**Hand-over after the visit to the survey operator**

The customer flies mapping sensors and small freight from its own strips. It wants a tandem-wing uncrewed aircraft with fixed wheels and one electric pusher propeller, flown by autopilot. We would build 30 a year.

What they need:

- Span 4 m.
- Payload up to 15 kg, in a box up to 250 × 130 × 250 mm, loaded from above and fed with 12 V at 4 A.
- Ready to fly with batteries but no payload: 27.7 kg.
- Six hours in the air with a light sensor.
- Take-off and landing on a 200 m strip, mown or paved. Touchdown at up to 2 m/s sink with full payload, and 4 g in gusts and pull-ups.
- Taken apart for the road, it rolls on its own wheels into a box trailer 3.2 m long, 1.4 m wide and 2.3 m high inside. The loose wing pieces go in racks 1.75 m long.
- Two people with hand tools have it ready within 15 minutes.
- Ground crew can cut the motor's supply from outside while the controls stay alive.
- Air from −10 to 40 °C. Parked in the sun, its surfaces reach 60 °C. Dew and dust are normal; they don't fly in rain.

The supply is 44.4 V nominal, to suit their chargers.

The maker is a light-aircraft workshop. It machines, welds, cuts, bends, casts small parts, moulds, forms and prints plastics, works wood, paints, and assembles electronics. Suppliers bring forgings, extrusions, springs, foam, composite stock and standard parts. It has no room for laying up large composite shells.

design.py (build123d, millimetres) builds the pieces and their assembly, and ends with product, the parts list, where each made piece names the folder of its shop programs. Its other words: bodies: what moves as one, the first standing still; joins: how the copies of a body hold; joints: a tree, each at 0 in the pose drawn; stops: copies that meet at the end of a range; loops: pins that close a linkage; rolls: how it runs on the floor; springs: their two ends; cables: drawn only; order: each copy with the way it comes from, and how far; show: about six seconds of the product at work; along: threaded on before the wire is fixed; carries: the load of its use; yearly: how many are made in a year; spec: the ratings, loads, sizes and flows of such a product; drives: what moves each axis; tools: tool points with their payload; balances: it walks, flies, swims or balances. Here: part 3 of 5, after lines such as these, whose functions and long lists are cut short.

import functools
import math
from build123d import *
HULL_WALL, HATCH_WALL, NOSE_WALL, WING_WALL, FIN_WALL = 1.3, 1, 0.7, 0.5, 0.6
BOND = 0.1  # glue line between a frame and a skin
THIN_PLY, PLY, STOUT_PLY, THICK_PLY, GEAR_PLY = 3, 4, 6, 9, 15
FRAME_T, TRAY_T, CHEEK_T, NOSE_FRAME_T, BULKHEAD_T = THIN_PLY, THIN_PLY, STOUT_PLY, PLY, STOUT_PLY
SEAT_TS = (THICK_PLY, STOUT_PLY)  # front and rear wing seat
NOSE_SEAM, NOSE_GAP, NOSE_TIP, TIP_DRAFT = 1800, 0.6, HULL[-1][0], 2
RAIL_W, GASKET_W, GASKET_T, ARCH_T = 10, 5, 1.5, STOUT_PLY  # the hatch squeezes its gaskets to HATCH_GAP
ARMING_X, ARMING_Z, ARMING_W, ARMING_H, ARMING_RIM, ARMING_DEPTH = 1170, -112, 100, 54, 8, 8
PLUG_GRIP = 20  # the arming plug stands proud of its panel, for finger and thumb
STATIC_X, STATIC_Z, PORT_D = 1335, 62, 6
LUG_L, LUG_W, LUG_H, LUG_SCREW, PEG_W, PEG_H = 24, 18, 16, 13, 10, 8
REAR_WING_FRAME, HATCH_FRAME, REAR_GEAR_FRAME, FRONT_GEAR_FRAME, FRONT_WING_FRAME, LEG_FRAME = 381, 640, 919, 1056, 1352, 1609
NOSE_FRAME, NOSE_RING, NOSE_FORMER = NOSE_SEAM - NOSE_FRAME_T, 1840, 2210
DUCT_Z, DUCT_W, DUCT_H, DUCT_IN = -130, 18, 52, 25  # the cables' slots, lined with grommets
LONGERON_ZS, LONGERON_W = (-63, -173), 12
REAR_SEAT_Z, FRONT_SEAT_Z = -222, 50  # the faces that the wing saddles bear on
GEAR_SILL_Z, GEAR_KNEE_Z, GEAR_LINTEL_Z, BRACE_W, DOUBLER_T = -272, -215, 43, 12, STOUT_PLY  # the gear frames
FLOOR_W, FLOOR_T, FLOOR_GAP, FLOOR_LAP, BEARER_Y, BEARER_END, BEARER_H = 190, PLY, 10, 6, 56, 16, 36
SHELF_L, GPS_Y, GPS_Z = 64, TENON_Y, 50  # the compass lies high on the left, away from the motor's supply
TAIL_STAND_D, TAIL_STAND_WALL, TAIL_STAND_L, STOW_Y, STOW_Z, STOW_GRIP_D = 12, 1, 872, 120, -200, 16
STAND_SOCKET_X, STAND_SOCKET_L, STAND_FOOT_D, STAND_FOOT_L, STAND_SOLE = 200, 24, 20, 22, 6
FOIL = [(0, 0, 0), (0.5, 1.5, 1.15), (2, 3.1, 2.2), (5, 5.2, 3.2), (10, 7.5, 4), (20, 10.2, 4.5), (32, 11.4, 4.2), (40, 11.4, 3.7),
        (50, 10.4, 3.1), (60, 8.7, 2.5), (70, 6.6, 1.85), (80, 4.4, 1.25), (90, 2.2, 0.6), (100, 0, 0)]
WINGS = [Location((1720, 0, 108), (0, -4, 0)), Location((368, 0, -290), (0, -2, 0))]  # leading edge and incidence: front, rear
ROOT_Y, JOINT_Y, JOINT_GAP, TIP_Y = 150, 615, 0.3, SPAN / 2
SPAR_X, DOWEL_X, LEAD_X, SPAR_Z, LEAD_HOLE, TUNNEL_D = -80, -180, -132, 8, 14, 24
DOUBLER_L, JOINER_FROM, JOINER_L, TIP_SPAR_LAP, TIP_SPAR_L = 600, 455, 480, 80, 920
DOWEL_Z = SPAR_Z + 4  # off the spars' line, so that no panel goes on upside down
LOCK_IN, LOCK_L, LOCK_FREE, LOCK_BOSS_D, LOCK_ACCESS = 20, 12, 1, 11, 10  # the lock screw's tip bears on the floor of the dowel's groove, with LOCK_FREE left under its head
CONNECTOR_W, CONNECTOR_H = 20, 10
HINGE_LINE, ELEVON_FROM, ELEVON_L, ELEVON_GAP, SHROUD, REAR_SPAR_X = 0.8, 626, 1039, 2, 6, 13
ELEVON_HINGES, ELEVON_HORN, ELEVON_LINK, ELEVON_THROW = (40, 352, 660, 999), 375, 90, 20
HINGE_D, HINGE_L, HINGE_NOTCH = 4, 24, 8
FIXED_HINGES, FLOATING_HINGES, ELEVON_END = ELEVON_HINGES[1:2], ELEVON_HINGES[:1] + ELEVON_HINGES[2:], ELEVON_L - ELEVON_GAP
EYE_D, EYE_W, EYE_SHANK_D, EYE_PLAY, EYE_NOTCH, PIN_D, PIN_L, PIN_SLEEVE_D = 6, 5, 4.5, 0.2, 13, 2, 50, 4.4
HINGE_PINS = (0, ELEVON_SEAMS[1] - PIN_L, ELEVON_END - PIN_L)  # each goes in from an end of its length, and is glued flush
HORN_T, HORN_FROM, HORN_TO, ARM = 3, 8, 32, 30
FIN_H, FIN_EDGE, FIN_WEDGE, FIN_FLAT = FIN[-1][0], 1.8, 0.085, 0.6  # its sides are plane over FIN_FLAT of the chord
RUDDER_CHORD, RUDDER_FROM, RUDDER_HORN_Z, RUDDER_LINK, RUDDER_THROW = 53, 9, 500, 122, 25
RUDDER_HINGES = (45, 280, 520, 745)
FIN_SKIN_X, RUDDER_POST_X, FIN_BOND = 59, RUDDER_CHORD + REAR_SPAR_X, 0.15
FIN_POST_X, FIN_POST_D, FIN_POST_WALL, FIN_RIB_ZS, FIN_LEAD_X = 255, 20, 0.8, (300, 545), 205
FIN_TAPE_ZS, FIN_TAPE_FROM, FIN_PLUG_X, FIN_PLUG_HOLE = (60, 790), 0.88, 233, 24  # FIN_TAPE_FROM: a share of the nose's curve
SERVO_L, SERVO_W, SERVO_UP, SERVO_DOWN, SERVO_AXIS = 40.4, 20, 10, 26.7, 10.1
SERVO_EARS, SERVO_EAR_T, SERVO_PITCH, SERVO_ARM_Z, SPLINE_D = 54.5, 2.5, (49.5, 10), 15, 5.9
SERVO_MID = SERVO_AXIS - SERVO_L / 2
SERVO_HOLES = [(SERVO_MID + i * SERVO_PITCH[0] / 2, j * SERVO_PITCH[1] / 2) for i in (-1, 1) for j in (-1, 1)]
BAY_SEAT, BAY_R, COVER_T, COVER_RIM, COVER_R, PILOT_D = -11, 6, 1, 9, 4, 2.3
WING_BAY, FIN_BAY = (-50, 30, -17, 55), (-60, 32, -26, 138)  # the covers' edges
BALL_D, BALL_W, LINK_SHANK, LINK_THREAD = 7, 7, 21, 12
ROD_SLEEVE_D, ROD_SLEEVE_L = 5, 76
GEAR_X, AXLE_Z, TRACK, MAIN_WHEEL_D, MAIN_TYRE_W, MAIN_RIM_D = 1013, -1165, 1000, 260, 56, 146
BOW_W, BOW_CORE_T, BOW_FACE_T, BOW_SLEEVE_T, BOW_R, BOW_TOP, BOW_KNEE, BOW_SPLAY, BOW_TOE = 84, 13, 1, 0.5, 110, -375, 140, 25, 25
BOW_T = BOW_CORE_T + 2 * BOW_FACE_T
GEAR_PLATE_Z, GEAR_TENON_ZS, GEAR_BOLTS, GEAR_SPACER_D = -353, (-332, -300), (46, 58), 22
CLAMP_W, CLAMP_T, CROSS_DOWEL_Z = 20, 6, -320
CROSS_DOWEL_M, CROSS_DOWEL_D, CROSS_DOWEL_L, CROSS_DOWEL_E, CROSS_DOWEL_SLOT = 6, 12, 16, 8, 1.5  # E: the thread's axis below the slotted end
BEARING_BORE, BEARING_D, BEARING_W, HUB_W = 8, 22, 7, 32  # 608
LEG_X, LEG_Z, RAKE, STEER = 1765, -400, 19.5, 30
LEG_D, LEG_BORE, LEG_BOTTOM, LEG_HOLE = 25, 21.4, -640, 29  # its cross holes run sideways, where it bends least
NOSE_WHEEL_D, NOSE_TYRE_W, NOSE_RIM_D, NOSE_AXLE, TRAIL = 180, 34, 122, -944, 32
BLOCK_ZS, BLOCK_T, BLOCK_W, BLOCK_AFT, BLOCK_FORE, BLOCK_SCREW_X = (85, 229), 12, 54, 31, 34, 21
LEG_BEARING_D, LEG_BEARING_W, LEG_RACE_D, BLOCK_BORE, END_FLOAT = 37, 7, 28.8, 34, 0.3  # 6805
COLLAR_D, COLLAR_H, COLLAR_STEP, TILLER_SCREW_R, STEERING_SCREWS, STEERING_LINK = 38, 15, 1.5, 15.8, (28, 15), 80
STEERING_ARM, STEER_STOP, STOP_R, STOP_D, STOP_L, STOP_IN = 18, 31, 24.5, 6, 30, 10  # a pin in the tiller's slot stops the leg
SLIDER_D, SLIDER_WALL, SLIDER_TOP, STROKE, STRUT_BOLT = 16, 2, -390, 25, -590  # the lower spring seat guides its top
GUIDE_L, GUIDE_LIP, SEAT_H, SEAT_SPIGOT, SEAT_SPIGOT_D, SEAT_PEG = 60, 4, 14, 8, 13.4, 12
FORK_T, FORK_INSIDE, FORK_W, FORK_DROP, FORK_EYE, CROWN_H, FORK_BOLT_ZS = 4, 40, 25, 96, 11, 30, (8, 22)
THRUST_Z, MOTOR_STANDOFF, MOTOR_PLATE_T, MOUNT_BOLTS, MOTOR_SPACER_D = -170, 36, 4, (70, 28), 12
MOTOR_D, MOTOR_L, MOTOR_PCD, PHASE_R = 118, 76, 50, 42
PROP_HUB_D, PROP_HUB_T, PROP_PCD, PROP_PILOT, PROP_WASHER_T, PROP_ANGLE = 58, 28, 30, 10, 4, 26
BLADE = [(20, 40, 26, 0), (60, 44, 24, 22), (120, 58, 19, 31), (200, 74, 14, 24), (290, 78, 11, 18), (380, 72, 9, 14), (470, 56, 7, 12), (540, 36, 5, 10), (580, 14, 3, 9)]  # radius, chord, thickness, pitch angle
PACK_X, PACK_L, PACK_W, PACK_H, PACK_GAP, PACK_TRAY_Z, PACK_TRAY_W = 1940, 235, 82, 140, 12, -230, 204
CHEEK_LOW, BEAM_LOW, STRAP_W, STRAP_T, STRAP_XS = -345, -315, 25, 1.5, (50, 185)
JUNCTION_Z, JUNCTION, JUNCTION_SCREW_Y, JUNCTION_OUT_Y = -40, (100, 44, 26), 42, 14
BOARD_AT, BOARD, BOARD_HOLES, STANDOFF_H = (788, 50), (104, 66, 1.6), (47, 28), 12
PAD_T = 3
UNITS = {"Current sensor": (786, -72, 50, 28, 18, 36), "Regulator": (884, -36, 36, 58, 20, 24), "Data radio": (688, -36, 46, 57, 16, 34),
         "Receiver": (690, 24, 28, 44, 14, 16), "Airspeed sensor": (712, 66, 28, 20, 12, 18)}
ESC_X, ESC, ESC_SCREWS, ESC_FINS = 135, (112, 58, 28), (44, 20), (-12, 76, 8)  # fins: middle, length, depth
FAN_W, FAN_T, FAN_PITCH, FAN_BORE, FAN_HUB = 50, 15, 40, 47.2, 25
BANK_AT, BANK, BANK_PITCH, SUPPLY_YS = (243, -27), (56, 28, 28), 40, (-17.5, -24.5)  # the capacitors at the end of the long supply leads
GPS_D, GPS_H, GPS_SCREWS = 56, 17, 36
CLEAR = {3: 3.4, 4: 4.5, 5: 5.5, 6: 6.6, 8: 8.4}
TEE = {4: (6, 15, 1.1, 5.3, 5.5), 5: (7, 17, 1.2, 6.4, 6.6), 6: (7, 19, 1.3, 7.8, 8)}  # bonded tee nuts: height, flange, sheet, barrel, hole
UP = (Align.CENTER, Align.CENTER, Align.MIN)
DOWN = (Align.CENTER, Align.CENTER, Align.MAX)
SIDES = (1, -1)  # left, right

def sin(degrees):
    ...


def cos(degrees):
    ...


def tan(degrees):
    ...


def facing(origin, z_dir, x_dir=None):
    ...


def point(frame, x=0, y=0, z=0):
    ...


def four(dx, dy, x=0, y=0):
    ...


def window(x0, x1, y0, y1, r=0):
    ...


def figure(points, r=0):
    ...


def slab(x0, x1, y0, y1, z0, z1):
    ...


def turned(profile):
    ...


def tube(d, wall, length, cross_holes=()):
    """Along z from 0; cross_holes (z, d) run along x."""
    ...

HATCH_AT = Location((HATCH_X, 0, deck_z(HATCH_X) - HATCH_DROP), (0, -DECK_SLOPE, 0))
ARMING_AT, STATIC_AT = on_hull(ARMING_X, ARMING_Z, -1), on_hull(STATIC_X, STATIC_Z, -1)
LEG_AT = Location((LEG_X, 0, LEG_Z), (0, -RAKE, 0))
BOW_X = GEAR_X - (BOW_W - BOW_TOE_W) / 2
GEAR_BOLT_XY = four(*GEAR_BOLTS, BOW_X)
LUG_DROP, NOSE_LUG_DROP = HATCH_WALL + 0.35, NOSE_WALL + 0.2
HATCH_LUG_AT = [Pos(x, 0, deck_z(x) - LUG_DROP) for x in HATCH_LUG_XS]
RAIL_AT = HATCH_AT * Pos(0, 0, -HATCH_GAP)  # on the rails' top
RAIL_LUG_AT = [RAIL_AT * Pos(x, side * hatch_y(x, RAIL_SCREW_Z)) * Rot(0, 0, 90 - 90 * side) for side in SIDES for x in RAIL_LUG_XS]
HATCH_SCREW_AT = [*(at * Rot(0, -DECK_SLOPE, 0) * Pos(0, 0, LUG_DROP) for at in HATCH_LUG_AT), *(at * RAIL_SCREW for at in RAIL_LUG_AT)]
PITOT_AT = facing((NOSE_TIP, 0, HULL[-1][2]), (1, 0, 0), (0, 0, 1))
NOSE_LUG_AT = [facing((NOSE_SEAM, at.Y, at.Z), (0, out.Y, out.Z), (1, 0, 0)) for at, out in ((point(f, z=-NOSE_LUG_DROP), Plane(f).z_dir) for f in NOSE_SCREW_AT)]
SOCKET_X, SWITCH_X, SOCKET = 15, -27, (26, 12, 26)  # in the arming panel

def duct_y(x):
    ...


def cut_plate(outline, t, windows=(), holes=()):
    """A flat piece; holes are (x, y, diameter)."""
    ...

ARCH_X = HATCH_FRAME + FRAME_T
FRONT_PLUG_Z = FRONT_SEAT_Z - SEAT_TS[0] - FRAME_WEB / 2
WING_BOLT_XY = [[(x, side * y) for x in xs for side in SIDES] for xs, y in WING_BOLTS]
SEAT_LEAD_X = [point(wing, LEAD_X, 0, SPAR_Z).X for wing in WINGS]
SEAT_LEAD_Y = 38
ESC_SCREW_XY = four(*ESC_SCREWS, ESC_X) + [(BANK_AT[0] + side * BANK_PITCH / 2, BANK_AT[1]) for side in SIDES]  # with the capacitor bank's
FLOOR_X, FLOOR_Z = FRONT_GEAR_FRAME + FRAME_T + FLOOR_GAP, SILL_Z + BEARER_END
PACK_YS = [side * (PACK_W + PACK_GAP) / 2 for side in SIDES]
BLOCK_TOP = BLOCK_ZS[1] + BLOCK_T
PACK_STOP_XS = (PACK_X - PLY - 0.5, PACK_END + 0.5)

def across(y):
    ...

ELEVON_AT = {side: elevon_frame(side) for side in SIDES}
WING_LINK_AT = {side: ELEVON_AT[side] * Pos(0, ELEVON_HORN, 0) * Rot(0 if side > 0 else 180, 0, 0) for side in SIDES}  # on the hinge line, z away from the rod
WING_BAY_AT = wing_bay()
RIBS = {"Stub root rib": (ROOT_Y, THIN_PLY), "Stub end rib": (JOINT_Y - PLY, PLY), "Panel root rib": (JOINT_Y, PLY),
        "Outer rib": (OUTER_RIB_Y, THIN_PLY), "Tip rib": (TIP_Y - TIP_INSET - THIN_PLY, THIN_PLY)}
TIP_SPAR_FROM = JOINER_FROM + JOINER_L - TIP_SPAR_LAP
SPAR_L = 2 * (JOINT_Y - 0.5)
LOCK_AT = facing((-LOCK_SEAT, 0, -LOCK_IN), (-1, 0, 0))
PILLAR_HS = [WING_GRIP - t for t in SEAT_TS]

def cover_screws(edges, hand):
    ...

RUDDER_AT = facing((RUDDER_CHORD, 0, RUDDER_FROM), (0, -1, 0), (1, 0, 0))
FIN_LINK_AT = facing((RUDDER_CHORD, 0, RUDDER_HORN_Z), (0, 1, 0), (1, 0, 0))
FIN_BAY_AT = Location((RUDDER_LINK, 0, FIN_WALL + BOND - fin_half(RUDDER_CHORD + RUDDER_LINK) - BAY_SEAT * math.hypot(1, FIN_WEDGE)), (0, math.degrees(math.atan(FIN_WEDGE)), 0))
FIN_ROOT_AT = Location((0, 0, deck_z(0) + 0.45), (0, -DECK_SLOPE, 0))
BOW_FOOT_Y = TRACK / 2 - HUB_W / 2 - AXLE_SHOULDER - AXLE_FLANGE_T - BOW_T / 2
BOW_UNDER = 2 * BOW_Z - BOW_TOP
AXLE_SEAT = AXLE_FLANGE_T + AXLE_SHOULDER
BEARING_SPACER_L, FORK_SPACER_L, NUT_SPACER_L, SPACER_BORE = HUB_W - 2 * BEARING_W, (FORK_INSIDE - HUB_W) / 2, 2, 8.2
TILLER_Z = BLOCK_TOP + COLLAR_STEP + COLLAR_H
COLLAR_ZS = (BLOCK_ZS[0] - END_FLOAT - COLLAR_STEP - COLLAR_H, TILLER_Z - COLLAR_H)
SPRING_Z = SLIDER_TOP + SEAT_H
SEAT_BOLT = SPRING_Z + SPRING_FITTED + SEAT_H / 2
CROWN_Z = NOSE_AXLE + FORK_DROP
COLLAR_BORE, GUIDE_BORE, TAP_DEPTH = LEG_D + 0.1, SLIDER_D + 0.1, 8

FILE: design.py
def make_fork_plate():
    """Drawn in x, and in z from the crown's underside."""
    with BuildSketch() as sketch:
        with BuildLine():
            FilletPolyline((-FORK_W / 2, 0), (-FORK_W / 2, CROWN_H), (FORK_W / 2, CROWN_H), (FORK_W / 2, -FORK_W / 2), radius=4)
            eye = CenterArc((-TRAIL, -FORK_DROP), FORK_EYE, 162, 175)
            Line((-FORK_W / 2, 0), eye @ 0)
            Line((FORK_W / 2, -FORK_W / 2), eye @ 1)
        make_face()
    return cut_plate(sketch.sketch, FORK_T, holes=[(-TRAIL, -FORK_DROP, SPACER_BORE), *((0, z, 4.2) for z in FORK_BOLT_ZS)])


BLOCK_TAP, BLOCK_SEAT_D, STOP_HOLE = 12, LEG_BEARING_D - 0.02, STOP_D - 0.02  # bearing and pin press in


def make_leg_block():
    with BuildPart() as block:
        add(slab(-BLOCK_AFT, BLOCK_FORE, -BLOCK_W / 2, BLOCK_W / 2, 0, BLOCK_T))
        with Locations((0, 0, BLOCK_T)):
            CounterSinkHole(BLOCK_SEAT_D / 2, BLOCK_SEAT_D / 2 + 0.5, LEG_BEARING_W, counter_sink_angle=90)  # N7
            Hole(BLOCK_BORE / 2)
        with Locations((-STOP_R, 0, BLOCK_T)):
            Hole(STOP_HOLE / 2)
        with Locations(*[(STEERING_SCREWS[0], side * STEERING_SCREWS[1], BLOCK_T) for side in SIDES]):
            Hole(2)  # M4
        with Locations(*[facing((x, y, BLOCK_T / 2), (0, -y, 0)) for x, y in four(BLOCK_SCREW_X, BLOCK_W / 2)]):
            Cylinder(2.5, BLOCK_TAP, align=UP, mode=Mode.SUBTRACT)  # M5
            Cylinder(2.1, BLOCK_TAP + 3, align=UP, mode=Mode.SUBTRACT)
    return block.part


def make_tiller():
    swing = Edge.make_circle(STOP_R, start_angle=180 - STEER_STOP, end_angle=180 + STEER_STOP)
    with BuildSketch() as sketch:
        Circle(COLLAR_D / 2 + 1.5)
        add(figure([(-11, 15), (11, 15), (4.5, ARM + 2), (-4.5, ARM + 2)]))
        with Locations((0, ARM)):
            Circle(5)
        SlotArc(swing, STOP_D + 10)
        SlotArc(swing, STOP_D + 0.6, mode=Mode.SUBTRACT)
    return cut_plate(sketch.sketch, HORN_T, holes=[(0, 0, COLLAR_BORE + 0.1), (0, ARM, 3.1), *((side * TILLER_SCREW_R, 0, 3.2) for side in SIDES)])


def make_steering_plate():
    x, y = STEERING_LINK + SERVO_MID, ARM - STEERING_ARM
    case = window(x - SERVO_L / 2 - 0.3, x + SERVO_L / 2 + 0.3, y - SERVO_W / 2 - 0.3, y + SERVO_W / 2 + 0.3, 0.5)
    holes = [*((STEERING_SCREWS[0], side * STEERING_SCREWS[1], CLEAR[4]) for side in SIDES), *((STEERING_LINK + u, y + v, 3) for u, v in SERVO_HOLES)]  # the servo's are M3
    x0, x1, wide = COLLAR_D / 2 + 3, x + SERVO_EARS / 2 + 3, BLOCK_W / 2 - 0.5
    return cut_plate(figure([(x0, -22), (BLOCK_FORE + 4, -22), (x1, -4), (x1, wide), (x0, wide)], 4), HORN_T, [case], holes)


# ---------------------------------------------------------------- motor mount: z aft along the thrust line, y up

MOTOR_SCREW_XY = four(MOTOR_PCD / 2 * sin(45), MOTOR_PCD / 2 * cos(45))
PROP_SCREW_XY = four(PROP_PCD / 2 * sin(45), PROP_PCD / 2 * cos(45))


def make_motor_plate():
    with BuildSketch() as sketch:
        Circle(MOTOR_D / 2 - 3)
        for side in SIDES:
            SlotCenterPoint((0, 0), (MOUNT_BOLTS[0], side * MOUNT_BOLTS[1]), 20)
    windows = [window(-16, 16, side * PHASE_R - 6, side * PHASE_R + 6, 5) for side in SIDES]
    return cut_plate(sketch.sketch, MOTOR_PLATE_T, windows, [(0, 0, 28), *((x, y, CLEAR[5]) for x, y in [*MOTOR_SCREW_XY, *four(*MOUNT_BOLTS)])])


def make_motor_spacer():
    return tube(MOTOR_SPACER_D, (MOTOR_SPACER_D - CLEAR[5]) / 2, MOTOR_STANDOFF)


def make_propeller_washer():
    with BuildSketch() as sketch:
        Circle(PROP_HUB_D / 2 - 5)
    return cut_plate(sketch.sketch, PROP_WASHER_T, holes=[(0, 0, PROP_PILOT + 0.2), *((x, y, CLEAR[5]) for x, y in PROP_SCREW_XY)])


def make_servo_board():
    return cut_plate(window(-BOARD[0] / 2, BOARD[0] / 2, -BOARD[1] / 2, BOARD[1] / 2), BOARD[2], holes=[(x, y, 3.2) for x, y in four(*BOARD_HOLES)])


# ---------------------------------------------------------------- bought pieces

# Screws in metal threads and tee nuts take removable thread locker, except those of the wings, the nose and the hatch, which have a nylon patch
CAP_HEADS = {3: (5.5, 3, 2.5), 4: (7, 4, 3), 5: (8.5, 5, 4), 6: (10, 6, 5), 8: (13, 8, 6)}  # ISO 4762: diameter, height, key
BUTTON_HEADS = {4: (7.6, 2.2, 2.5), 5: (9.5, 2.75, 3)}  # ISO 7380
LOCK_NUTS = {3: (5.5, 2.4, 4), 4: (7, 3.2, 5), 5: (8, 4.7, 6.2), 8: (13, 6.8, 9.2)}  # ISO 10511: across flats, steel, height
WASHERS = {4: (4.3, 9, 0.8), 5: (5.3, 10, 1), 6: (6.4, 12, 1.6)}  # ISO 7089
LARGE_WASHER = (8.4, 24, 2)  # ISO 7093, M8
# The gear bolts are tightened to 3 N m and no further: their washers stay coned, and keep the bow's clamps tight as the wood dries
SPRING_WASHER = (6.4, 14, 1.9)


def socket_screw(d, length, head, key):
    top = max(z for _, z in head)
    with BuildPart() as screw:
        add(turned([(0, -length), (0.38 * d, -length), (d / 2, 0.12 * d - length), (d / 2, 0), *head, (0, top)]))
        with BuildSketch(Plane.XY.offset(top)):
            RegularPolygon(key / 2, 6, major_radius=False)
        extrude(amount=-0.55 * top, mode=Mode.SUBTRACT)
    return screw.part


def make_cap_screw(d, length):
    across_head, h, key = CAP_HEADS[d]
    return socket_screw(d, length, [(across_head / 2, 0), (across_head / 2, 0.9 * h), (0.45 * across_head, h)], key)


def make_button_screw(d, length):
    across_head, h, key = BUTTON_HEADS[d]
    return socket_screw(d, length, [(across_head / 2, 0), (across_head / 2, 0.15 * h), (0.45 * across_head, 0.4 * h), (0.21 * across_head, h)], key)


def make_tapping_screw():
    with BuildPart() as screw:
        add(turned([(0, -9.5), (0.3, -9.5), (1.45, -7.2), (1.45, 0), (2.75, 0), (2.75, 1.4), (1.8, 2.4), (0, 2.4)]))
        with Locations((0, 0, 2.4)):
            Box(3, 0.6, 2.4, mode=Mode.SUBTRACT)
            Box(0.6, 3, 2.4, mode=Mode.SUBTRACT)
    return screw.part


def hexagon(d, flats, height, top=0):
    with BuildPart() as nut:
        with BuildSketch():
            RegularPolygon(flats / 2, 6, major_radius=False)
        extrude(amount=height)
        if top:
            Cylinder(0.45 * flats, top, align=UP)
        Cylinder(d / 2, 3 * (height + top), mode=Mode.SUBTRACT)
    return nut.part


def make_lock_nut(d):
    return hexagon(d, *LOCK_NUTS[d])


def make_washer(bore, outside, t):
    return tube(outside, (outside - bore) / 2, t)


def make_tee_nut(d):
    height, flange, sheet, barrel, _ = TEE[d]
    return turned([(d / 2, sheet), (flange / 2, sheet), (flange / 2, 0), (barrel / 2, 0), (barrel / 2, sheet - height), (d / 2, sheet - height)])


def make_cross_dowel_barrel():
    with BuildPart() as barrel:
        Cylinder(CROSS_DOWEL_D / 2, CROSS_DOWEL_L, align=(Align.CENTER, Align.CENTER, Align.MAX))
        chamfer(barrel.edges().filter_by(GeomType.CIRCLE), 0.5)
        with Locations(Location((0, 0, -CROSS_DOWEL_E), (0, 90, 0))):  # the cross thread
            Cylinder(CROSS_DOWEL_M / 2, 2 * CROSS_DOWEL_D, mode=Mode.SUBTRACT)
        Box(2 * CROSS_DOWEL_D, CROSS_DOWEL_SLOT, 2 * CROSS_DOWEL_SLOT, mode=Mode.SUBTRACT)  # the slot shows which way the thread runs
    return barrel.part


def make_stop_pin():
    with BuildPart() as pin:
        Cylinder(STOP_D / 2, STOP_L, align=UP)
        chamfer(pin.edges().filter_by(GeomType.CIRCLE), 0.6)
    return pin.part


def make_hinge_pin():
    with BuildPart() as pin:
        Cylinder(PIN_D / 2, PIN_L, align=UP)
        chamfer(pin.edges().filter_by(GeomType.CIRCLE), 0.2)
    return pin.part


def make_rod(length):
    with BuildPart() as rod:
        Cylinder(1.5, length, align=DOWN)
    return rod.part


def make_insert():
    return turned([(2, 0), (2.5, 0), (2.5, -8), (2, -8)])


RACE_D = 12.5


def make_inner_ring(bore, race, width):
    return make_washer(bore, race, width)


def make_outer_ring(race, outside, width):
    return make_washer(race + 0.1, outside, width)


def make_hub(rim_d, rim_w, spokes):
    """Its axis is z, and its middle at 0."""
    r, step, seat = rim_d / 2, HUB_W / 2 - BEARING_W, BEARING_D / 2 - 0.02  # 608 bearings press in
    with BuildPart() as hub:
        with BuildSketch():
            with PolarLocations((r + 10) / 2, spokes):
                RectangleRounded(r - 14, 8, 1)
        extrude(amount=0.3 * rim_w, both=True)
        add(turned([(r, -rim_w / 2), (r, rim_w / 2), (r - 7, rim_w / 2), (r - 4, 0), (r - 7, -rim_w / 2)]))
        Cylinder(17, HUB_W)
        add(turned([(0, -HUB_W), (seat, -HUB_W), (seat, -step), (9, -step), (9, step), (seat, step), (seat, HUB_W), (0, HUB_W)]), mode=Mode.SUBTRACT)
    return hub.part


def make_tyre(d, width, rim_d):
    with BuildPart() as tyre:
        with BuildSketch(Plane.XZ) as section:
            add(window(rim_d / 2, d / 2, -width / 2, width / 2))
            fillet(section.vertices().group_by(Axis.X)[-1], 0.49 * width)
            fillet(section.vertices().group_by(Axis.X)[0], 0.2 * width)
        revolve(axis=Axis.Z)
    return tyre.part


SERVO_COLLAR, SERVO_LEAD = SERVO_UP + 1.6, (SERVO_AXIS, 0, 4 - SERVO_DOWN)


def make_servo_case():
    with BuildPart() as case:
        with BuildSketch(Plane.XY.offset(-SERVO_DOWN)):
            add(window(SERVO_AXIS - SERVO_L, SERVO_AXIS, -SERVO_W / 2, SERVO_W / 2, 1))
        extrude(amount=SERVO_DOWN + SERVO_UP)
        add(cut_plate(window(SERVO_MID - SERVO_EARS / 2, SERVO_MID + SERVO_EARS / 2, -SERVO_W / 2, SERVO_W / 2, 1.6), SERVO_EAR_T, holes=[(x, y, 3.1) for x, y in SERVO_HOLES]))  # with brass eyelets
        Cylinder(6.5, SERVO_COLLAR, align=UP)
        with Locations((-8, 0)):
            Cylinder(5, SERVO_COLLAR, align=UP)
        with Locations((0, 0, SERVO_COLLAR)):
            Hole(SPLINE_D / 2 + 0.2, 2)
    return case.part


def make_servo_output(arm, hub_r):
    """The spline with its arm, which points along x."""
    low, top = SERVO_ARM_Z - HORN_T / 2, SERVO_ARM_Z + HORN_T / 2
    with BuildPart() as output:
        add(turned([(0, SERVO_COLLAR - 2), (SPLINE_D / 2, SERVO_COLLAR - 2), (SPLINE_D / 2, SERVO_COLLAR + 0.5), (hub_r, SERVO_COLLAR + 0.5), (hub_r, top), (2.7, top), (2.7, top + 1.5), (0, top + 1.5)]))
        with BuildSketch(Plane.XY.offset(low)):
            add(figure([(0, -4.5), (arm, -3.4), (arm, 3.4), (0, 4.5)]))
            with Locations((arm, 0)):
                Circle(3.5)
                Circle(1.5, mode=Mode.SUBTRACT)  # M3
        extrude(amount=HORN_T)
    return output.part


def make_link_ball():
    with BuildPart() as ball:
        Sphere(BALL_D / 2)
        Cylinder(2.3, BALL_W)
        Cylinder(1.53, 2 * BALL_W, mode=Mode.SUBTRACT)
    return ball.part


def make_link_eye():
    with BuildPart() as eye:
        Cylinder(5.2, 4)
        with Locations(Plane.YZ.offset(4.5)):
            Cylinder(2.75, LINK_SHANK - 4.5, align=UP)
        with Locations(Plane.YZ.offset(LINK_SHANK)):
            Hole(1.5, LINK_THREAD)  # M3
        Sphere(BALL_D / 2 + 0.05, mode=Mode.SUBTRACT)
    return eye.part


def hinge_shank(side):
    with BuildPart() as shank:
        with Locations(Plane.YZ.offset(side * (HINGE_L + 3) / 2)):
            Cylinder(HINGE_D / 2, HINGE_L - 3)
        chamfer(shank.edges().filter_by(GeomType.CIRCLE).sort_by(Axis.X)[-1 if side > 0 else 0], 0.8)
    return shank.part


def make_hinge_fork():
    with BuildPart() as fork:
        with BuildSketch(Plane.XZ):
            Circle(2.5)
            add(window(0, 4, -1, 1))
        extrude(amount=1.7, both=True)
        add(slab(-3, 2.8, -0.7, 0.7, -3, 3), mode=Mode.SUBTRACT)
        Cylinder(0.7, 3, rotation=(90, 0, 0))
        add(hinge_shank(1))
    return fork.part


def make_hinge_tongue():
    with BuildPart() as tongue:
        with BuildSketch(Plane.XZ):
            Circle(2.5)
            add(window(-4, 0, -1, 1))
            Circle(0.75, mode=Mode.SUBTRACT)
        extrude(amount=0.6, both=True)
        add(hinge_shank(-1))
    return tongue.part


MOTOR_BASE_T, MOTOR_CORE_D, BELL_L, MOTOR_TAP = 12, 106, 50, 10


def make_motor_stator():
    top = MOTOR_BASE_T + BELL_L - 6
    with BuildPart() as stator:
        add(turned([(0, 0), (MOTOR_D / 2 - 8, 0), (MOTOR_D / 2 - 2, 6), (MOTOR_D / 2 - 2, MOTOR_BASE_T), (MOTOR_CORE_D / 2, MOTOR_BASE_T), (MOTOR_CORE_D / 2, top), (15, top), (15, top + 1), (0, top + 1)]))
        with Locations(*MOTOR_SCREW_XY):
            Cylinder(2.5, MOTOR_TAP, align=UP, mode=Mode.SUBTRACT)  # M5
    return stator.part


def make_motor_bell():
    low, top = MOTOR_BASE_T + 1, MOTOR_BASE_T + 1 + BELL_L
    outside = [(MOTOR_D / 2, low), (MOTOR_D / 2, top - 4), (MOTOR_D / 2 - 4, top), (PROP_HUB_D / 2, top + 2), (PROP_HUB_D / 2 - 4, MOTOR_L), (PROP_PILOT / 2, MOTOR_L)]
    with BuildPart() as bell:
        add(turned([(0, top - 6), (MOTOR_CORE_D / 2 + 0.1, top - 6), (MOTOR_CORE_D / 2 + 0.1, low), *outside, (PROP_PILOT / 2, MOTOR_L + PROP_HUB_T + 3), (0, MOTOR_L + PROP_HUB_T + 3)]))
        with PolarLocations(42, 8):
            Cylinder(9, 4 * MOTOR_L, mode=Mode.SUBTRACT)
        with Locations(*[(x, y, MOTOR_L) for x, y in PROP_SCREW_XY]):
            Hole(2.5, MOTOR_TAP)  # M5
    return bell.part


def blade_section(radius, width, thick, pitch):
    upper, lower = ([(width * (0.42 - row[0] / 100), face * thick * row[1 if face > 0 else 2] / 15.6) for row in FOIL[:1] + FOIL[2:-1:2]] for face in SIDES)
    edges = [Edge.make_spline([(x, y - 0.23 * thick) for x, y in [*points, (-0.58 * width, face * 0.04 * thick)]]) for face, points in zip(SIDES, (upper, lower))]
    return Wire([*edges, Edge.make_line(edges[0] @ 1, edges[1] @ 1)]).moved(Pos(0, radius, PROP_HUB_T / 2) * Rot(-90, 0, 0) * Rot(0, 0, pitch))

def make_propeller():
    with BuildPart() as propeller:
        with PolarLocations(0, 2):
            add(Solid.make_loft([blade_section(*row) for row in BLADE]))
        add(slab(-PROP_HUB_D, PROP_HUB_D, -PROP_HUB_D / 2, PROP_HUB_D / 2, -20, 0), mode=Mode.SUBTRACT)
        Cylinder(PROP_HUB_D / 2, PROP_HUB_T, align=UP)
        Cylinder(PROP_PILOT / 2 + 0.05, 4 * PROP_HUB_T, mode=Mode.SUBTRACT)
        with Locations(*PROP_SCREW_XY):
            Cylinder(2.6, 4 * PROP_HUB_T, mode=Mode.SUBTRACT)
    return propeller.part


PORT_H, UNIT_TAP, WHIP = 4, 6, (-14, 18, 100)
# Sockets on the lids, from each unit's middle
PORTS = {"Current sensor": [(12, 4), (-12, 4)], "Regulator": [(-8, -18), (-8, 18), (8, 18)], "Data radio": [(14, 0), (14, 14)], "Receiver": [(4, -12)], "Airspeed sensor": [(8, -4)],
         "Autopilot": [(-30, 15), (-30, 3), (-30, -9), (-14, -16), (-14, 15), (2, 15), (18, 15), (-14, 3)], "Backup pack": [(-8, -6), (-8, 6)], "Motor controller": [(44, 18), (44, 0)], "Flight pack": [(-38, -12), (-38, 12)]}
BARBS = [(-8, 5), (-8, -4)]  # pitot and static, on the airspeed sensor


def casing(size, ports=(), taps=(), r=3):
    """A closed unit that stands on z = 0, with M3 holes underneath."""
    with BuildPart() as unit:
        with BuildSketch():
            RectangleRounded(size[0], size[1], r)
        extrude(amount=size[2])
        chamfer(unit.edges().group_by(Axis.Z)[-1], r / 3)
        for x, y in ports:
            add(slab(x - 4.5, x + 4.5, y - 4, y + 4, size[2], size[2] + PORT_H))
        for at in taps:
            with Locations(at):
                Cylinder(1.5, UNIT_TAP, align=UP, mode=Mode.SUBTRACT)
    return unit.part


def unit_taps(name):
    return [(side * UNITS[name][-1] / 2, 0) for side in SIDES]


def make_unit(name):
    size = UNITS[name][2:5]
    with BuildPart() as unit:
        add(casing(size, PORTS[name], unit_taps(name)))
        if name == "Data radio":
            with Locations((*WHIP[:2], size[2])):
                Cone(4, 2.5, WHIP[2], align=UP)
        if name == "Airspeed sensor":
            with Locations(*[(x, y, size[2]) for x, y in BARBS]):
                Cylinder(1.5, PORT_H, align=UP)
    return unit.part


FAN_SCREW_XY, FAN_TAP = [(ESC_FINS[0] + side * FAN_PITCH / 2, side * FAN_PITCH / 2) for side in SIDES], 8


def make_motor_controller():
    x, length, depth = ESC_FINS
    with BuildPart() as controller:
        add(casing(ESC, PORTS["Motor controller"], four(*ESC_SCREWS)))
        with Locations(*[(x, y, ESC[2]) for y in range(-24, 25, 6)]):
            Box(length, 3.5, 2 * depth, mode=Mode.SUBTRACT)  # cooling fins
        with Locations(*[(u, v, ESC[2]) for u, v in FAN_SCREW_XY]):
            Cylinder(4, depth, align=DOWN)
            Hole(2, FAN_TAP)  # M4
    return controller.part


def make_fan():
    with BuildPart() as fan:
        add(cut_plate(window(-FAN_W / 2, FAN_W / 2, -FAN_W / 2, FAN_W / 2, 4), FAN_T, holes=[(0, 0, FAN_BORE), *((x, y, 4.3) for x, y in four(FAN_PITCH / 2, FAN_PITCH / 2))]))
        Cylinder(FAN_HUB / 2, FAN_T - 0.5, align=UP)
        with PolarLocations(FAN_BORE / 3, 3):
            Box(FAN_BORE / 2 - 6, 4, 2, align=UP)
        with PolarLocations((FAN_HUB + FAN_BORE) / 4 - 1.5, 7):
            with Locations((0, 0, FAN_T / 2 + 1)):
                Box((FAN_BORE - FAN_HUB) / 2, 12, 0.8, rotation=(45, 0, 0))
    return fan.part


BANK_TAPS = [(side * BANK_PITCH / 2, 0) for side in SIDES]


def make_satellite_receiver():
    with BuildPart() as puck:
        Cylinder(GPS_D / 2, GPS_H, align=UP)
        fillet(puck.edges().sort_by(Axis.Z)[-1], 5)
        with Locations(*[(side * GPS_SCREWS / 2, 0) for side in SIDES]):
            Cylinder(1.5, UNIT_TAP, align=UP, mode=Mode.SUBTRACT)
    return puck.part


def make_junction():
    """It lies on z = 0; its two outlets reach through the bulkhead."""
    with BuildPart() as block:
        add(casing(JUNCTION, [(x, 0) for x in JUNCTION_INLETS]))
        for side in SIDES:
            with Locations((side * JUNCTION_OUT_Y, 0)):
                Cylinder(7, NOSE_FRAME_T + 2, align=DOWN)
            with Locations((side * JUNCTION_SCREW_Y, 0)):
                Cylinder(2, JUNCTION_TAP, align=UP, mode=Mode.SUBTRACT)  # M4
    return block.part


JUNCTION_INLETS, JUNCTION_TAP = (-40, -24, 24, 40), 12


def make_strap():
    """Round one pack and through the tray; x runs along the pack."""
    with BuildPart() as strap:
        with BuildSketch(Plane.YZ):
            add(window(-PACK_W / 2 - STRAP_T, PACK_W / 2 + STRAP_T, -TRAY_T - STRAP_T, PACK_H + STRAP_T, STRAP_T))
            add(window(-PACK_W / 2, PACK_W / 2, -TRAY_T, PACK_H), mode=Mode.SUBTRACT)
        extrude(amount=STRAP_W / 2, both=True)
    return strap.part


GROMMET_WALL, GROMMET_LIP = 1.5, 2


def make_duct_grommet():
    """Its groove takes a frame that lies on z = 0."""
    with BuildPart() as grommet:
        with BuildSketch(Plane.XY.offset(-GROMMET_WALL), Plane.XY.offset(FRAME_T)):
            SlotOverall(DUCT_H + 2 * GROMMET_LIP, DUCT_W + 2 * GROMMET_LIP, rotation=90)
        extrude(amount=GROMMET_WALL)
        with BuildSketch():
            SlotOverall(DUCT_H, DUCT_W, rotation=90)
        extrude(amount=FRAME_T)
        with BuildSketch():
            SlotOverall(DUCT_H - 2 * GROMMET_WALL, DUCT_W - 2 * GROMMET_WALL, rotation=90)
        extrude(amount=2 * FRAME_T, both=True, mode=Mode.SUBTRACT)
    return grommet.part


def make_stand_grommet():
    """Its collar lies behind the nose bulkhead, which stands on z = 0; it grips the tail stand."""
    bore, seat, collar = TAIL_STAND_D / 2 - 0.2, STOW_GRIP_D / 2 - 0.05, STOW_GRIP_D / 2 + GROMMET_LIP
    low, high = -GROMMET_WALL, NOSE_FRAME_T + GROMMET_WALL
    return turned([(bore, low), (collar, low), (collar, 0), (seat, 0), (seat, high), (bore, high)])


def make_stand_foot():
    """The tube ends on z = 0."""
    bore, mouth = TAIL_STAND_D / 2 - 0.2, STAND_SOLE - STAND_FOOT_L
    return turned([(0, 0), (bore, 0), (bore, mouth), (bore + 2, mouth), (STAND_FOOT_D / 2, STAND_SOLE - 2), (STAND_FOOT_D / 2 - 1, STAND_SOLE), (0, STAND_SOLE)])


def make_pad(size):
    return cut_plate(window(-size[0] / 2 + 2, size[0] / 2 - 2, -size[1] / 2 + 2, size[1] / 2 - 2, 2), PAD_T)


CONNECTOR_L, CONNECTOR_PINS = 12, 7


def make_wing_socket():
    with BuildPart() as socket:
        Box(CONNECTOR_W, CONNECTOR_H, CONNECTOR_L, align=DOWN)
        Box(CONNECTOR_W - 4, CONNECTOR_H - 4, CONNECTOR_PINS + 0.5, align=DOWN, mode=Mode.SUBTRACT)
    return socket.part


def make_wing_plug():
    with BuildPart() as plug:
        Box(CONNECTOR_W - 4.3, CONNECTOR_H - 4.3, CONNECTOR_PINS, align=DOWN)
        chamfer(plug.edges().group_by(Axis.Z)[0], 0.8)
        Box(CONNECTOR_W, CONNECTOR_H, CONNECTOR_L, align=UP)
    return plug.part


def make_payload_socket():
    with BuildPart() as socket:
        Box(16, 8, 14, align=DOWN)
        Box(22, 12, 2, align=UP)
        with Locations((0, 0, 2)):
            Box(13, 5.5, 8, align=DOWN, mode=Mode.SUBTRACT)
    return socket.part


def make_arming_socket():
    with BuildPart() as socket:
        Box(*SOCKET, align=DOWN)
        Box(SOCKET[0] + 6, SOCKET[1] + 6, 2, align=UP)
        with Locations(*[(side * 6.5, 0, 2) for side in SIDES]):
            Hole(3.5, 16)
    return socket.part


def make_arming_plug():
    with BuildPart() as plug:
        with BuildSketch(Plane.XY.offset(2)):
            SlotOverall(SOCKET[0], SOCKET[1])
        extrude(amount=PLUG_GRIP)
        with Locations(*[(side * 6.5, 0, 2) for side in SIDES]):
            Cylinder(3.5, 15, align=DOWN)
        with Locations(Plane.XZ.shift_origin((0, 0, PLUG_GRIP - 4))):
            Cylinder(3, 2 * SOCKET[1], mode=Mode.SUBTRACT)  # finger and thumb catch in it
    return plug.part


def make_rocker_switch():
    with BuildPart() as switch:
        Box(21, 15, 2, align=UP)
        Box(19, 12.7, 11, align=DOWN)
        with Locations((-3.5, 0), (3.5, 0)):
            Box(0.8, 4.8, 17.1, align=DOWN)
        with BuildSketch(Plane.XZ):
            add(figure([(-8.3, 2), (8.3, 2), (8.3, 5.1), (-8.3, 3.1)]))
        extrude(amount=5, both=True)
    return switch.part


PORT_L, PORT_FLANGE_L, PORT_FLANGE_W = 12, 28, 12


def make_pressure_port():
    """Its flange is bonded to the inside of the skin."""
    with BuildPart() as fitting:
        with BuildSketch():
            SlotOverall(PORT_FLANGE_L, PORT_FLANGE_W)
        extrude(amount=-1.5)
        Cylinder(PORT_D / 2, 1.5, align=UP)
        Cylinder(1.5, PORT_L, align=DOWN)
        Cylinder(0.6, 3 * PORT_L, mode=Mode.SUBTRACT)
    return fitting.part


# ---------------------------------------------------------------- where each copy stands, in the aircraft's frame

NOSE_WHEEL = point(LEG_AT, -TRAIL, 0, NOSE_AXLE)
WHEELBASE = NOSE_WHEEL - Vector(GEAR_X, 0, AXLE_Z)
STANCE = math.degrees(math.asin((NOSE_WHEEL_D - MAIN_WHEEL_D) / 2 / WHEELBASE.length) - math.atan2(WHEELBASE.Z, WHEELBASE.X))
STAND = Pos(0, 0, MAIN_WHEEL_D / 2) * Rot(0, -STANCE, 0) * Pos(-GEAR_X, 0, -AXLE_Z)

HERE, FLIP = Location(), Rot(180, 0, 0)
PANELS = [(wing, side) for wing in WINGS for side in SIDES]  # front left, front right, rear left, rear right
FRAMES = {"Motor bulkhead": 0, "Rear wing frame": REAR_WING_FRAME, "Hatch frame": HATCH_FRAME, "Rear gear frame": REAR_GEAR_FRAME, "Front gear frame": FRONT_GEAR_FRAME,
          "Front wing frame": FRONT_WING_FRAME, "Leg frame": LEG_FRAME, "Nose bulkhead": NOSE_FRAME}
SHELF_Z, TRAY_Z, PACK_Z = LONGERON_ZS[0] + STOUT_PLY, LONGERON_ZS[1] + STOUT_PLY, PACK_TRAY_Z + TRAY_T
DECK_Z = TRAY_Z + TRAY_T
DUCT_FRAMES = list(FRAMES)[1:-1]
MOTOR_AT = facing((0, 0, THRUST_Z), (-1, 0, 0), (0, -1, 0))
STATOR_AT = MOTOR_AT * Pos(0, 0, MOTOR_STANDOFF + MOTOR_PLATE_T)
BELL_AT = STATOR_AT * Rot(0, 0, -PROP_ANGLE)
JUNCTION_AT = Plane.YZ.offset(NOSE_SEAM).location * Pos(0, JUNCTION_Z)
AXLE_AT = [facing((GEAR_X, side * (BOW_FOOT_Y + BOW_T / 2), AXLE_Z), (0, side, 0), (1, 0, 0)) for side in SIDES]
WHEEL_AT = [*(at * Pos(0, 0, AXLE_SEAT + HUB_W / 2) for at in AXLE_AT), LEG_AT * facing((-TRAIL, 0, NOSE_AXLE), (0, 1, 0), (1, 0, 0))]
LEG_BOLT_ZS = [SEAT_BOLT, *(z + COLLAR_H / 2 for z in COLLAR_ZS)]

# The six servo drives. Each has a frame on its hinge line, the servo's bay in that frame, and the side that the case is on
DRIVE_NAMES = ["front left elevon", "front right elevon", "rear left elevon", "rear right elevon", "rudder", "nose steering"]
DRIVES = [*((wing * WING_LINK_AT[side], WING_BAY_AT, -side) for wing, side in PANELS), (FIN_LINK_AT, FIN_BAY_AT, 1),
          (LEG_AT * facing((0, 0, TILLER_Z + HORN_T / 2), (0, -1, 0), (1, 0, 0)), Pos(STEERING_LINK, 0, STEERING_ARM - ARM), -1)]
THROWS, SERVO_ARMS = [ELEVON_THROW] * 4 + [RUDDER_THROW, STEER], [ARM] * 5 + [STEERING_ARM]
SERVO_THROWS, ROD_THROWS = [*THROWS[:5], 60], [*THROWS[:5], 65]
COVER_AT = [link * bay for link, bay, _ in DRIVES[:5]]
SERVO_AT = [link * bay * facing((0, hand * SERVO_ARM_Z, 0), (0, -hand, 0), (1, 0, 0)) for link, bay, hand in DRIVES]
ROD_L = [70] * 4 + [100, 60]


def rod_ends(link, bay, hand, arm):
    """The balls' centres at the horn and at the servo's arm: x along the rod, z away from horn and arm."""
    ends = [Vector(x, -hand * (HORN_T + BALL_W) / 2, z) for x, z in ((0, -ARM), (bay.position.X, bay.position.Z - arm))]
    return [link * facing(a, (0, -hand, 0), b - a) for a, b in (ends, ends[::-1])]


BALL_AT = [at for drive, arm in zip(DRIVES, SERVO_ARMS) for at in rod_ends(*drive, arm)]
ROD_MIDDLE_AT = [a * Plane.YZ.offset((b.position - a.position).length / 2).location for a, b in zip(BALL_AT[0::2], BALL_AT[1::2])]
ROD_AT = [at * Pos(0, 0, length / 2) for at, length in zip(ROD_MIDDLE_AT, ROD_L)]
OUTPUT_AT = [link * facing(point(bay, y=hand * SERVO_ARM_Z), (0, -hand, 0), (0, 0, -1)) for link, bay, hand in DRIVES]
SURFACE_AT = [*(wing * ELEVON_AT[side] for wing, side in PANELS), RUDDER_AT]
HINGE_AT = [at * Pos(0, s, 0) for k, at in enumerate(SURFACE_AT) for s in (FIXED_HINGES if k < 4 else RUDDER_HINGES)]
EYE_AT = [at * Pos(0, s, 0) for at in SURFACE_AT[:4] for s in FLOATING_HINGES]


def spanwise(x, y, z=SPAR_Z):
    return [wing * facing((x, side * y, z), (0, side, 0), (0, 0, 1)) for wing, side in PANELS]


def level(places, z, down=False):
    return [Pos(x, y, z) * (FLIP if down else HERE) for x, y in places]


def raised(places, z):
    return [at * Pos(0, 0, z) for at in places]


def on_leg(*zs):
    return [LEG_AT * Pos(0, 0, z) for z in zs]


def sideways(places):
    return [at * Rot(0, 0, 90) for at in places]


def across_leg(z, y):
    return LEG_AT * facing((0, y, z), (0, y, 0))


WING_WASHER_AT = [*level(WING_BOLT_XY[0], FRONT_SEAT_Z + PILLAR_HS[0]), *level(WING_BOLT_XY[1], REAR_SEAT_Z - PILLAR_HS[1], True)]
BLOCK_WASHER_AT = [LEG_AT * facing((x, y, z + BLOCK_T / 2), (0, y, 0)) for z in BLOCK_ZS for x, y in four(BLOCK_SCREW_X, BLOCK_W / 2 + CHEEK_T)]
JUNCTION_WASHER_AT = [JUNCTION_AT * Pos(side * JUNCTION_SCREW_Y, 0, -NOSE_FRAME_T) * FLIP for side in SIDES]
CONNECTOR_AT = [at * Rot(0, 0, 90) for at in spanwise(LEAD_X, JOINT_Y)]
LEAD_PLUG_AT = [facing((LEG_FRAME, 0, FRONT_PLUG_Z), (-1, 0, 0), (0, 1, 0)), facing((SEAT_LEAD_X[1], SEAT_LEAD_Y, REAR_SEAT_Z), (0, 0, -1), (0, 1, 0)),
                facing((FIN_PLUG_X, 0, SHELF_Z + TRAY_T), (0, 0, 1), (0, 1, 0))]  # front wing, rear wing, fin
DOWEL_AT = spanwise(DOWEL_X, JOINT_Y, DOWEL_Z)
BLOCK_AT = [LEG_AT * Pos(0, 0, BLOCK_ZS[0] + BLOCK_T) * FLIP, *on_leg(BLOCK_ZS[1])]
STOWED_AT = Plane.YZ.offset(NOSE_FRAME).location * Pos(STOW_Y, STOW_Z)
STOWED_END = NOSE_FRAME_T + GROMMET_WALL + STAND_FOOT_L - STAND_SOLE + 1
ESC_AT = Pos(ESC_X, 0, REAR_SEAT_Z + SEAT_TS[1])
PORT_AT = [PITOT_AT * Pos(0, 0, -NOSE_WALL - 0.1 - PORT_FLANGE_W / 2 * tan(TIP_DRAFT)), STATIC_AT * Pos(0, 0, -HULL_WALL - 0.3)]
CORES = [f"{hand} {part} core" for part in ("stub", "panel") for hand in ("Left", "Right")]
TAPES = ["Keel tape", "Nose top tape", "Nose keel tape", "Fin tape"]
SKINS = [f"{hand} {face} {part} skin" for part in ("stub", "panel") for hand in ("Left", "Right") for face in ("lower", "upper")]

PLACES = {
    **{name: [Plane.YZ.offset(x).location] for name, x in {**FRAMES, "Nose ring": NOSE_RING, "Nose former": NOSE_FORMER}.items()},
    **{name: [HERE] for name in ("Left fuselage half", "Right fuselage half", "Left nose half", "Right nose half", "Front saddle", "Rear saddle", "Left fin skin", "Right fin skin", *TAPES)},
    **{name: [Pos(0, 0, z), Pos(0, 0, z + STOUT_PLY) * FLIP] for name, z in zip(("Upper longeron", "Lower longeron"), LONGERON_ZS)},
    "Rear wing seat": [Pos(0, 0, REAR_SEAT_Z)],
    "Front wing seat": [Pos(0, 0, FRONT_SEAT_Z - SEAT_TS[0])],
    "Fin shelf": [Pos(0, 0, SHELF_Z)],
    "GPS shelf": [Pos(0, 0, GPS_Z)],
    "Gear plate": [across(side * GEAR_BOLTS[1] + GEAR_PLY / 2) for side in SIDES],
    "Gear doubler": [Plane.YZ.offset(x).location for x in (REAR_GEAR_FRAME + FRAME_T, FRONT_GEAR_FRAME - DOUBLER_T)],
    "Cross dowel": raised([facing((x, y, CROSS_DOWEL_Z), (0, y, 0), (0, 0, 1)) for x, y in GEAR_BOLT_XY], CROSS_DOWEL_E),
    "Payload floor": [Pos(FLOOR_X, 0, FLOOR_Z)],
    "Floor bearer": [Pos(FLOOR_X, 0, FLOOR_Z) * across(side * BEARER_Y + PLY / 2) for side in SIDES],
    "Avionics tray": [Pos(0, 0, TRAY_Z)],
    "Pack tray": [Pos(0, 0, PACK_TRAY_Z)],
    "Pack stop": [Plane.YZ.offset(x).location * Pos(0, PACK_Z) for x in PACK_STOP_XS],
    "Cheek": [across(BLOCK_W / 2 + CHEEK_T), across(-BLOCK_W / 2)],
    "Duct grommet": [Plane.YZ.offset(FRAMES[name]).location * Pos(side * duct_y(FRAMES[name]), DUCT_Z) for name in DUCT_FRAMES for side in SIDES],
    "Hatch": [HATCH_AT],
    "Hatch lug": HATCH_LUG_AT,
    "Hatch rail": [RAIL_AT * Pos(0, 0, -PLY), RAIL_AT * FLIP],
    "Rail gasket": [RAIL_AT, RAIL_AT * Pos(0, 0, GASKET_T) * FLIP],
    "Rail lug": RAIL_LUG_AT,
    "Hatch arch": [Plane.YZ.offset(ARCH_X).location],
    "Arch gasket": [Plane.YZ.offset(ARCH_X + ARCH_T - GASKET_W).location],
    "Nose lug": NOSE_LUG_AT,
    "Insert": [*(at * Pos(LUG_SCREW, 0, 0) for at in NOSE_LUG_AT), *raised(HATCH_SCREW_AT, -LUG_DROP), *(at * LOCK_AT for at in DOWEL_AT)],
    "Skin screw": [*(at * Pos(LUG_SCREW, 0, NOSE_LUG_DROP) for at in NOSE_LUG_AT), *raised(HATCH_SCREW_AT, 1.5 * BOND)],
    "Arming panel": [ARMING_AT],
    "Arming socket": [ARMING_AT * Pos(SOCKET_X, 0, -ARMING_DEPTH)],
    "Arming plug": [ARMING_AT * Pos(SOCKET_X, 0, -ARMING_DEPTH)],
    "Master switch": [ARMING_AT * Pos(SWITCH_X, 0, -ARMING_DEPTH) * Rot(0, 0, 90)],
    "Pressure port": PORT_AT,
    "Lead socket": LEAD_PLUG_AT,
    "Lead plug": LEAD_PLUG_AT,
    "Stand grommet": [STOWED_AT],
    "Tail stand": raised([STOWED_AT], STOWED_END - TAIL_STAND_L),
    "Stand foot": raised([STOWED_AT], STOWED_END),
    # wings
    **{name: WINGS for name in SKINS + CORES},
    **{name: [wing * across(side * y + t * (side > 0)) for wing, side in PANELS] for name, (y, t) in RIBS.items()},
    "Spar tube": spanwise(SPAR_X, -SPAR_L / 2)[::2],
    "Spar doubler": spanwise(SPAR_X, -DOUBLER_L / 2)[:1],
    "Dowel tube": DOWEL_AT,
    "Joiner": spanwise(SPAR_X, JOINER_FROM),
    "Tip spar": spanwise(SPAR_X, TIP_SPAR_FROM),
    "Joiner plug": spanwise(SPAR_X, JOINER_FROM),
    "Dowel": DOWEL_AT,
    "Panel lock": raised([at * LOCK_AT for at in DOWEL_AT], LOCK_FREE),
    "Rear spar": [at * facing((REAR_SPAR_X + THIN_PLY * (side < 0), 0, 0), (side, 0, 0), (0, 1, 0)) for at, (_, side) in zip(SURFACE_AT, PANELS)],
    "Wing socket": CONNECTOR_AT,
    "Wing plug": CONNECTOR_AT,
    "Wing washer": WING_WASHER_AT,
    "Wing bolt": raised(WING_WASHER_AT, WASHERS[6][2]),
    "M6 tee nut": [*level(WING_BOLT_XY[0], FRONT_SEAT_Z - SEAT_TS[0], True), *level(WING_BOLT_XY[1], REAR_SEAT_Z + SEAT_TS[1])],
    # fin
    "Fin post": [Pos(FIN_POST_X, 0, REAR_SEAT_Z + 1)],
    "Fin root rib": [FIN_ROOT_AT],
    "Lower fin rib": [Pos(0, 0, FIN_RIB_ZS[0])],
    "Upper fin rib": [Pos(0, 0, FIN_RIB_ZS[1])],
    "Fin tip rib": [Pos(0, 0, FIN_H - THIN_PLY)],
    "Rudder post": [RUDDER_AT * Plane.YZ.offset(RUDDER_POST_X - RUDDER_CHORD).location],
    # control surfaces and their drives
    **{name: SURFACE_AT[:4] for name in ("Elevon root", "Elevon", "Elevon tip")},
    "Rudder": SURFACE_AT[4:],
    "Hinge block": HINGE_AT,
    "Hinge fork": HINGE_AT,
    "Hinge tongue": HINGE_AT,
    "Eye block": EYE_AT,
    "Hinge eye": EYE_AT,
    "Hinge pin": [at * facing((0, s, 0), (0, 1, 0)) for at in SURFACE_AT[:4] for s in HINGE_PINS],
    "Horn": [link * across(HORN_T / 2) for link, _, _ in DRIVES[:5]],
    "Left servo cover": COVER_AT[0:4:2],
    "Right servo cover": COVER_AT[1:4:2],
    "Fin servo cover": COVER_AT[4:],
    "Wing servo frame": [at * (Pos(0, 0, BAY_SEAT) if side > 0 else Pos(0, 0, BAY_SEAT + STOUT_PLY) * FLIP) for at, (_, side) in zip(COVER_AT, PANELS)],
    "Fin servo frame": raised(COVER_AT[4:], BAY_SEAT),
    "Cover screw": [at * Pos(x, y, BAY_SEAT - COVER_T) * FLIP for k, at in enumerate(COVER_AT) for x, y in cover_screws(WING_BAY if k < 4 else FIN_BAY, DRIVES[k][2])],
    "Servo case": SERVO_AT[:5],
    "Servo output": OUTPUT_AT[:5],
    "Steering servo case": SERVO_AT[5:],
    "Steering servo output": OUTPUT_AT[5:],
    "Ear screw": [at * Pos(x, y, SERVO_EAR_T) for at in SERVO_AT[:5] for x, y in SERVO_HOLES],
    "Steering ear screw": [SERVO_AT[5] * Pos(x, y, SERVO_EAR_T) for x, y in SERVO_HOLES],
    "Link ball": BALL_AT,
    "Link eye": BALL_AT,
    "Rod nut": [at * Plane.YZ.offset(LINK_SHANK).location for at in BALL_AT],
    "Elevon rod": ROD_AT[:4],
    "Rudder rod": ROD_AT[4:5],
    "Rod sleeve": raised(ROD_MIDDLE_AT[4:5], -ROD_SLEEVE_L / 2),
    "Steering rod": ROD_AT[5:],
    "Horn screw": raised(BALL_AT[0::2], BALL_W / 2),
    "Horn nut": [at * FLIP for at in raised(BALL_AT[0::2], -BALL_W / 2 - HORN_T)],
    "Arm screw": raised(BALL_AT[1::2], BALL_W / 2),
    # main gear and wheels
    **{name: [Pos(BOW_X, 0, 0)] for name in ("Main bow", "Outer bow face", "Inner bow face", "Bow sleeve")},
    "Bow clamp": [Pos(BOW_X, side * GEAR_BOLTS[1], z) for z in (BOW_TOP, BOW_UNDER - CLAMP_T) for side in SIDES],
    "Gear spacer": level(GEAR_BOLT_XY, BOW_TOP + CLAMP_T),
    "Gear washer": level(GEAR_BOLT_XY, BOW_UNDER - CLAMP_T, True),
    "Gear bolt": level(GEAR_BOLT_XY, BOW_UNDER - CLAMP_T - SPRING_WASHER[2], True),
    "Main axle": AXLE_AT,
    "Axle washer": [at * FLIP for at in raised(AXLE_AT, -BOW_T)],
    "Axle screw": [at * FLIP for at in raised(AXLE_AT, -BOW_T - LARGE_WASHER[2])],
    "Main hub": WHEEL_AT[:2],
    "Main tyre": WHEEL_AT[:2],
    "Nose hub": WHEEL_AT[2:],
    "Nose tyre": WHEEL_AT[2:],
    **{name: [at * Pos(0, 0, z) for at in WHEEL_AT for z in (-HUB_W / 2, HUB_W / 2 - BEARING_W)] for name in ("Inner ring", "Outer ring")},
    "Bearing spacer": raised(WHEEL_AT, -BEARING_SPACER_L / 2),
    "Nut spacer": raised(WHEEL_AT[:2], HUB_W / 2),
    "Fork spacer": [WHEEL_AT[2] * Pos(0, 0, z) for z in (-FORK_INSIDE / 2, HUB_W / 2)],
    "Wheel nut": raised(WHEEL_AT[:2], HUB_W / 2 + NUT_SPACER_L) + raised(WHEEL_AT[2:], FORK_INSIDE / 2 + FORK_T),
    "Nose axle": [WHEEL_AT[2] * Pos(0, 0, -FORK_INSIDE / 2 - FORK_T) * FLIP],
    # nose leg
    "Leg block": BLOCK_AT,
    "Block washer": BLOCK_WASHER_AT,
    "Block screw": raised(BLOCK_WASHER_AT, WASHERS[5][2]),
    **{name: raised(BLOCK_AT, BLOCK_T - LEG_BEARING_W) for name in ("Leg inner ring", "Leg outer ring")},
    "Stop pin": [LEG_AT * Pos(-STOP_R, 0, BLOCK_TOP - STOP_IN)],
    "Nose leg": sideways(on_leg(LEG_BOTTOM)),
    "Leg collar": sideways([LEG_AT * Pos(0, 0, COLLAR_ZS[0] + COLLAR_H) * FLIP, *on_leg(COLLAR_ZS[1])]),
    "Collar bolt": [across_leg(z, COLLAR_D / 2) for z in LEG_BOLT_ZS[1:]],
    "Seat bolt": [across_leg(SEAT_BOLT, LEG_D / 2)],
    "Leg nut": [across_leg(z, -d / 2) for z, d in zip(LEG_BOLT_ZS, (LEG_D, COLLAR_D, COLLAR_D))],
    "Strut bolt": [across_leg(STRUT_BOLT, LEG_D / 2)],
    "Strut nut": [across_leg(STRUT_BOLT, -LEG_D / 2)],
    "Tiller": on_leg(TILLER_Z),
    "Tiller screw": [LEG_AT * Pos(side * TILLER_SCREW_R, 0, TILLER_Z + HORN_T) for side in SIDES],
    "Steering plate": on_leg(BLOCK_TOP),
    "Plate screw": [LEG_AT * Pos(STEERING_SCREWS[0], side * STEERING_SCREWS[1], BLOCK_TOP + HORN_T) for side in SIDES],
    "Strut guide": sideways(on_leg(LEG_BOTTOM)),
    "Spring seat": sideways([LEG_AT * Pos(0, 0, SEAT_BOLT + SEAT_H / 2) * FLIP, *on_leg(SLIDER_TOP)]),
    "Strut spring": on_leg(SPRING_Z),
    "Strut slider": on_leg(CROWN_Z),
    "Fork crown": on_leg(CROWN_Z),
    "Fork plate": [LEG_AT * Pos(0, 0, CROWN_Z) * across(y) for y in (FORK_INSIDE / 2 + FORK_T, -FORK_INSIDE / 2)],
    **{name: [LEG_AT * facing((0, side * (FORK_INSIDE / 2 + FORK_T), CROWN_Z + z), (0, side, 0)) for z in FORK_BOLT_ZS] for name, side in (("Fork bolt", -1), ("Fork nut", 1))},
    # motor
    "M5 tee nut": [MOTOR_AT * Pos(x, y, -BULKHEAD_T) * FLIP for x, y in four(*MOUNT_BOLTS)],
    "Motor spacer": [MOTOR_AT * Pos(x, y) for x, y in four(*MOUNT_BOLTS)],
    "Motor plate": raised([MOTOR_AT], MOTOR_STANDOFF),
    "Mount bolt": [STATOR_AT * Pos(x, y) for x, y in four(*MOUNT_BOLTS)],
    "Motor screw": [STATOR_AT * Pos(x, y, -MOTOR_PLATE_T) * FLIP for x, y in MOTOR_SCREW_XY],
    "Motor stator": [STATOR_AT],
    "Motor bell": [BELL_AT],
    "Propeller": raised([BELL_AT], MOTOR_L),
    "Propeller washer": raised([BELL_AT], MOTOR_L + PROP_HUB_T),
    "Propeller bolt": [BELL_AT * Pos(x, y, MOTOR_L + PROP_HUB_T + PROP_WASHER_T) for x, y in PROP_SCREW_XY],
    # supply and avionics
    "Flight pack": [Pos(PACK_X + PACK_L / 2, y, PACK_Z) for y in PACK_YS],
    "Pack strap": [Pos(PACK_X + x, y, PACK_Z) for y in PACK_YS for x in STRAP_XS],
    "Fuse block": [JUNCTION_AT],
    "Fuse block washer": JUNCTION_WASHER_AT,
    "Fuse block screw": raised(JUNCTION_WASHER_AT, WASHERS[4][2]),
    "Motor controller": [ESC_AT],
    "Fan": [ESC_AT * Pos(ESC_FINS[0], 0, ESC[2])],
    "Fan screw": [ESC_AT * Pos(x, y, ESC[2] + FAN_T) for x, y in FAN_SCREW_XY],
    "Capacitor bank": [Pos(*BANK_AT, REAR_SEAT_Z + SEAT_TS[1])],
    "Controller screw": level(ESC_SCREW_XY, REAR_SEAT_Z, True),
    **{name: [Pos(x, y, DECK_Z)] for name, (x, y, *_) in UNITS.items()},
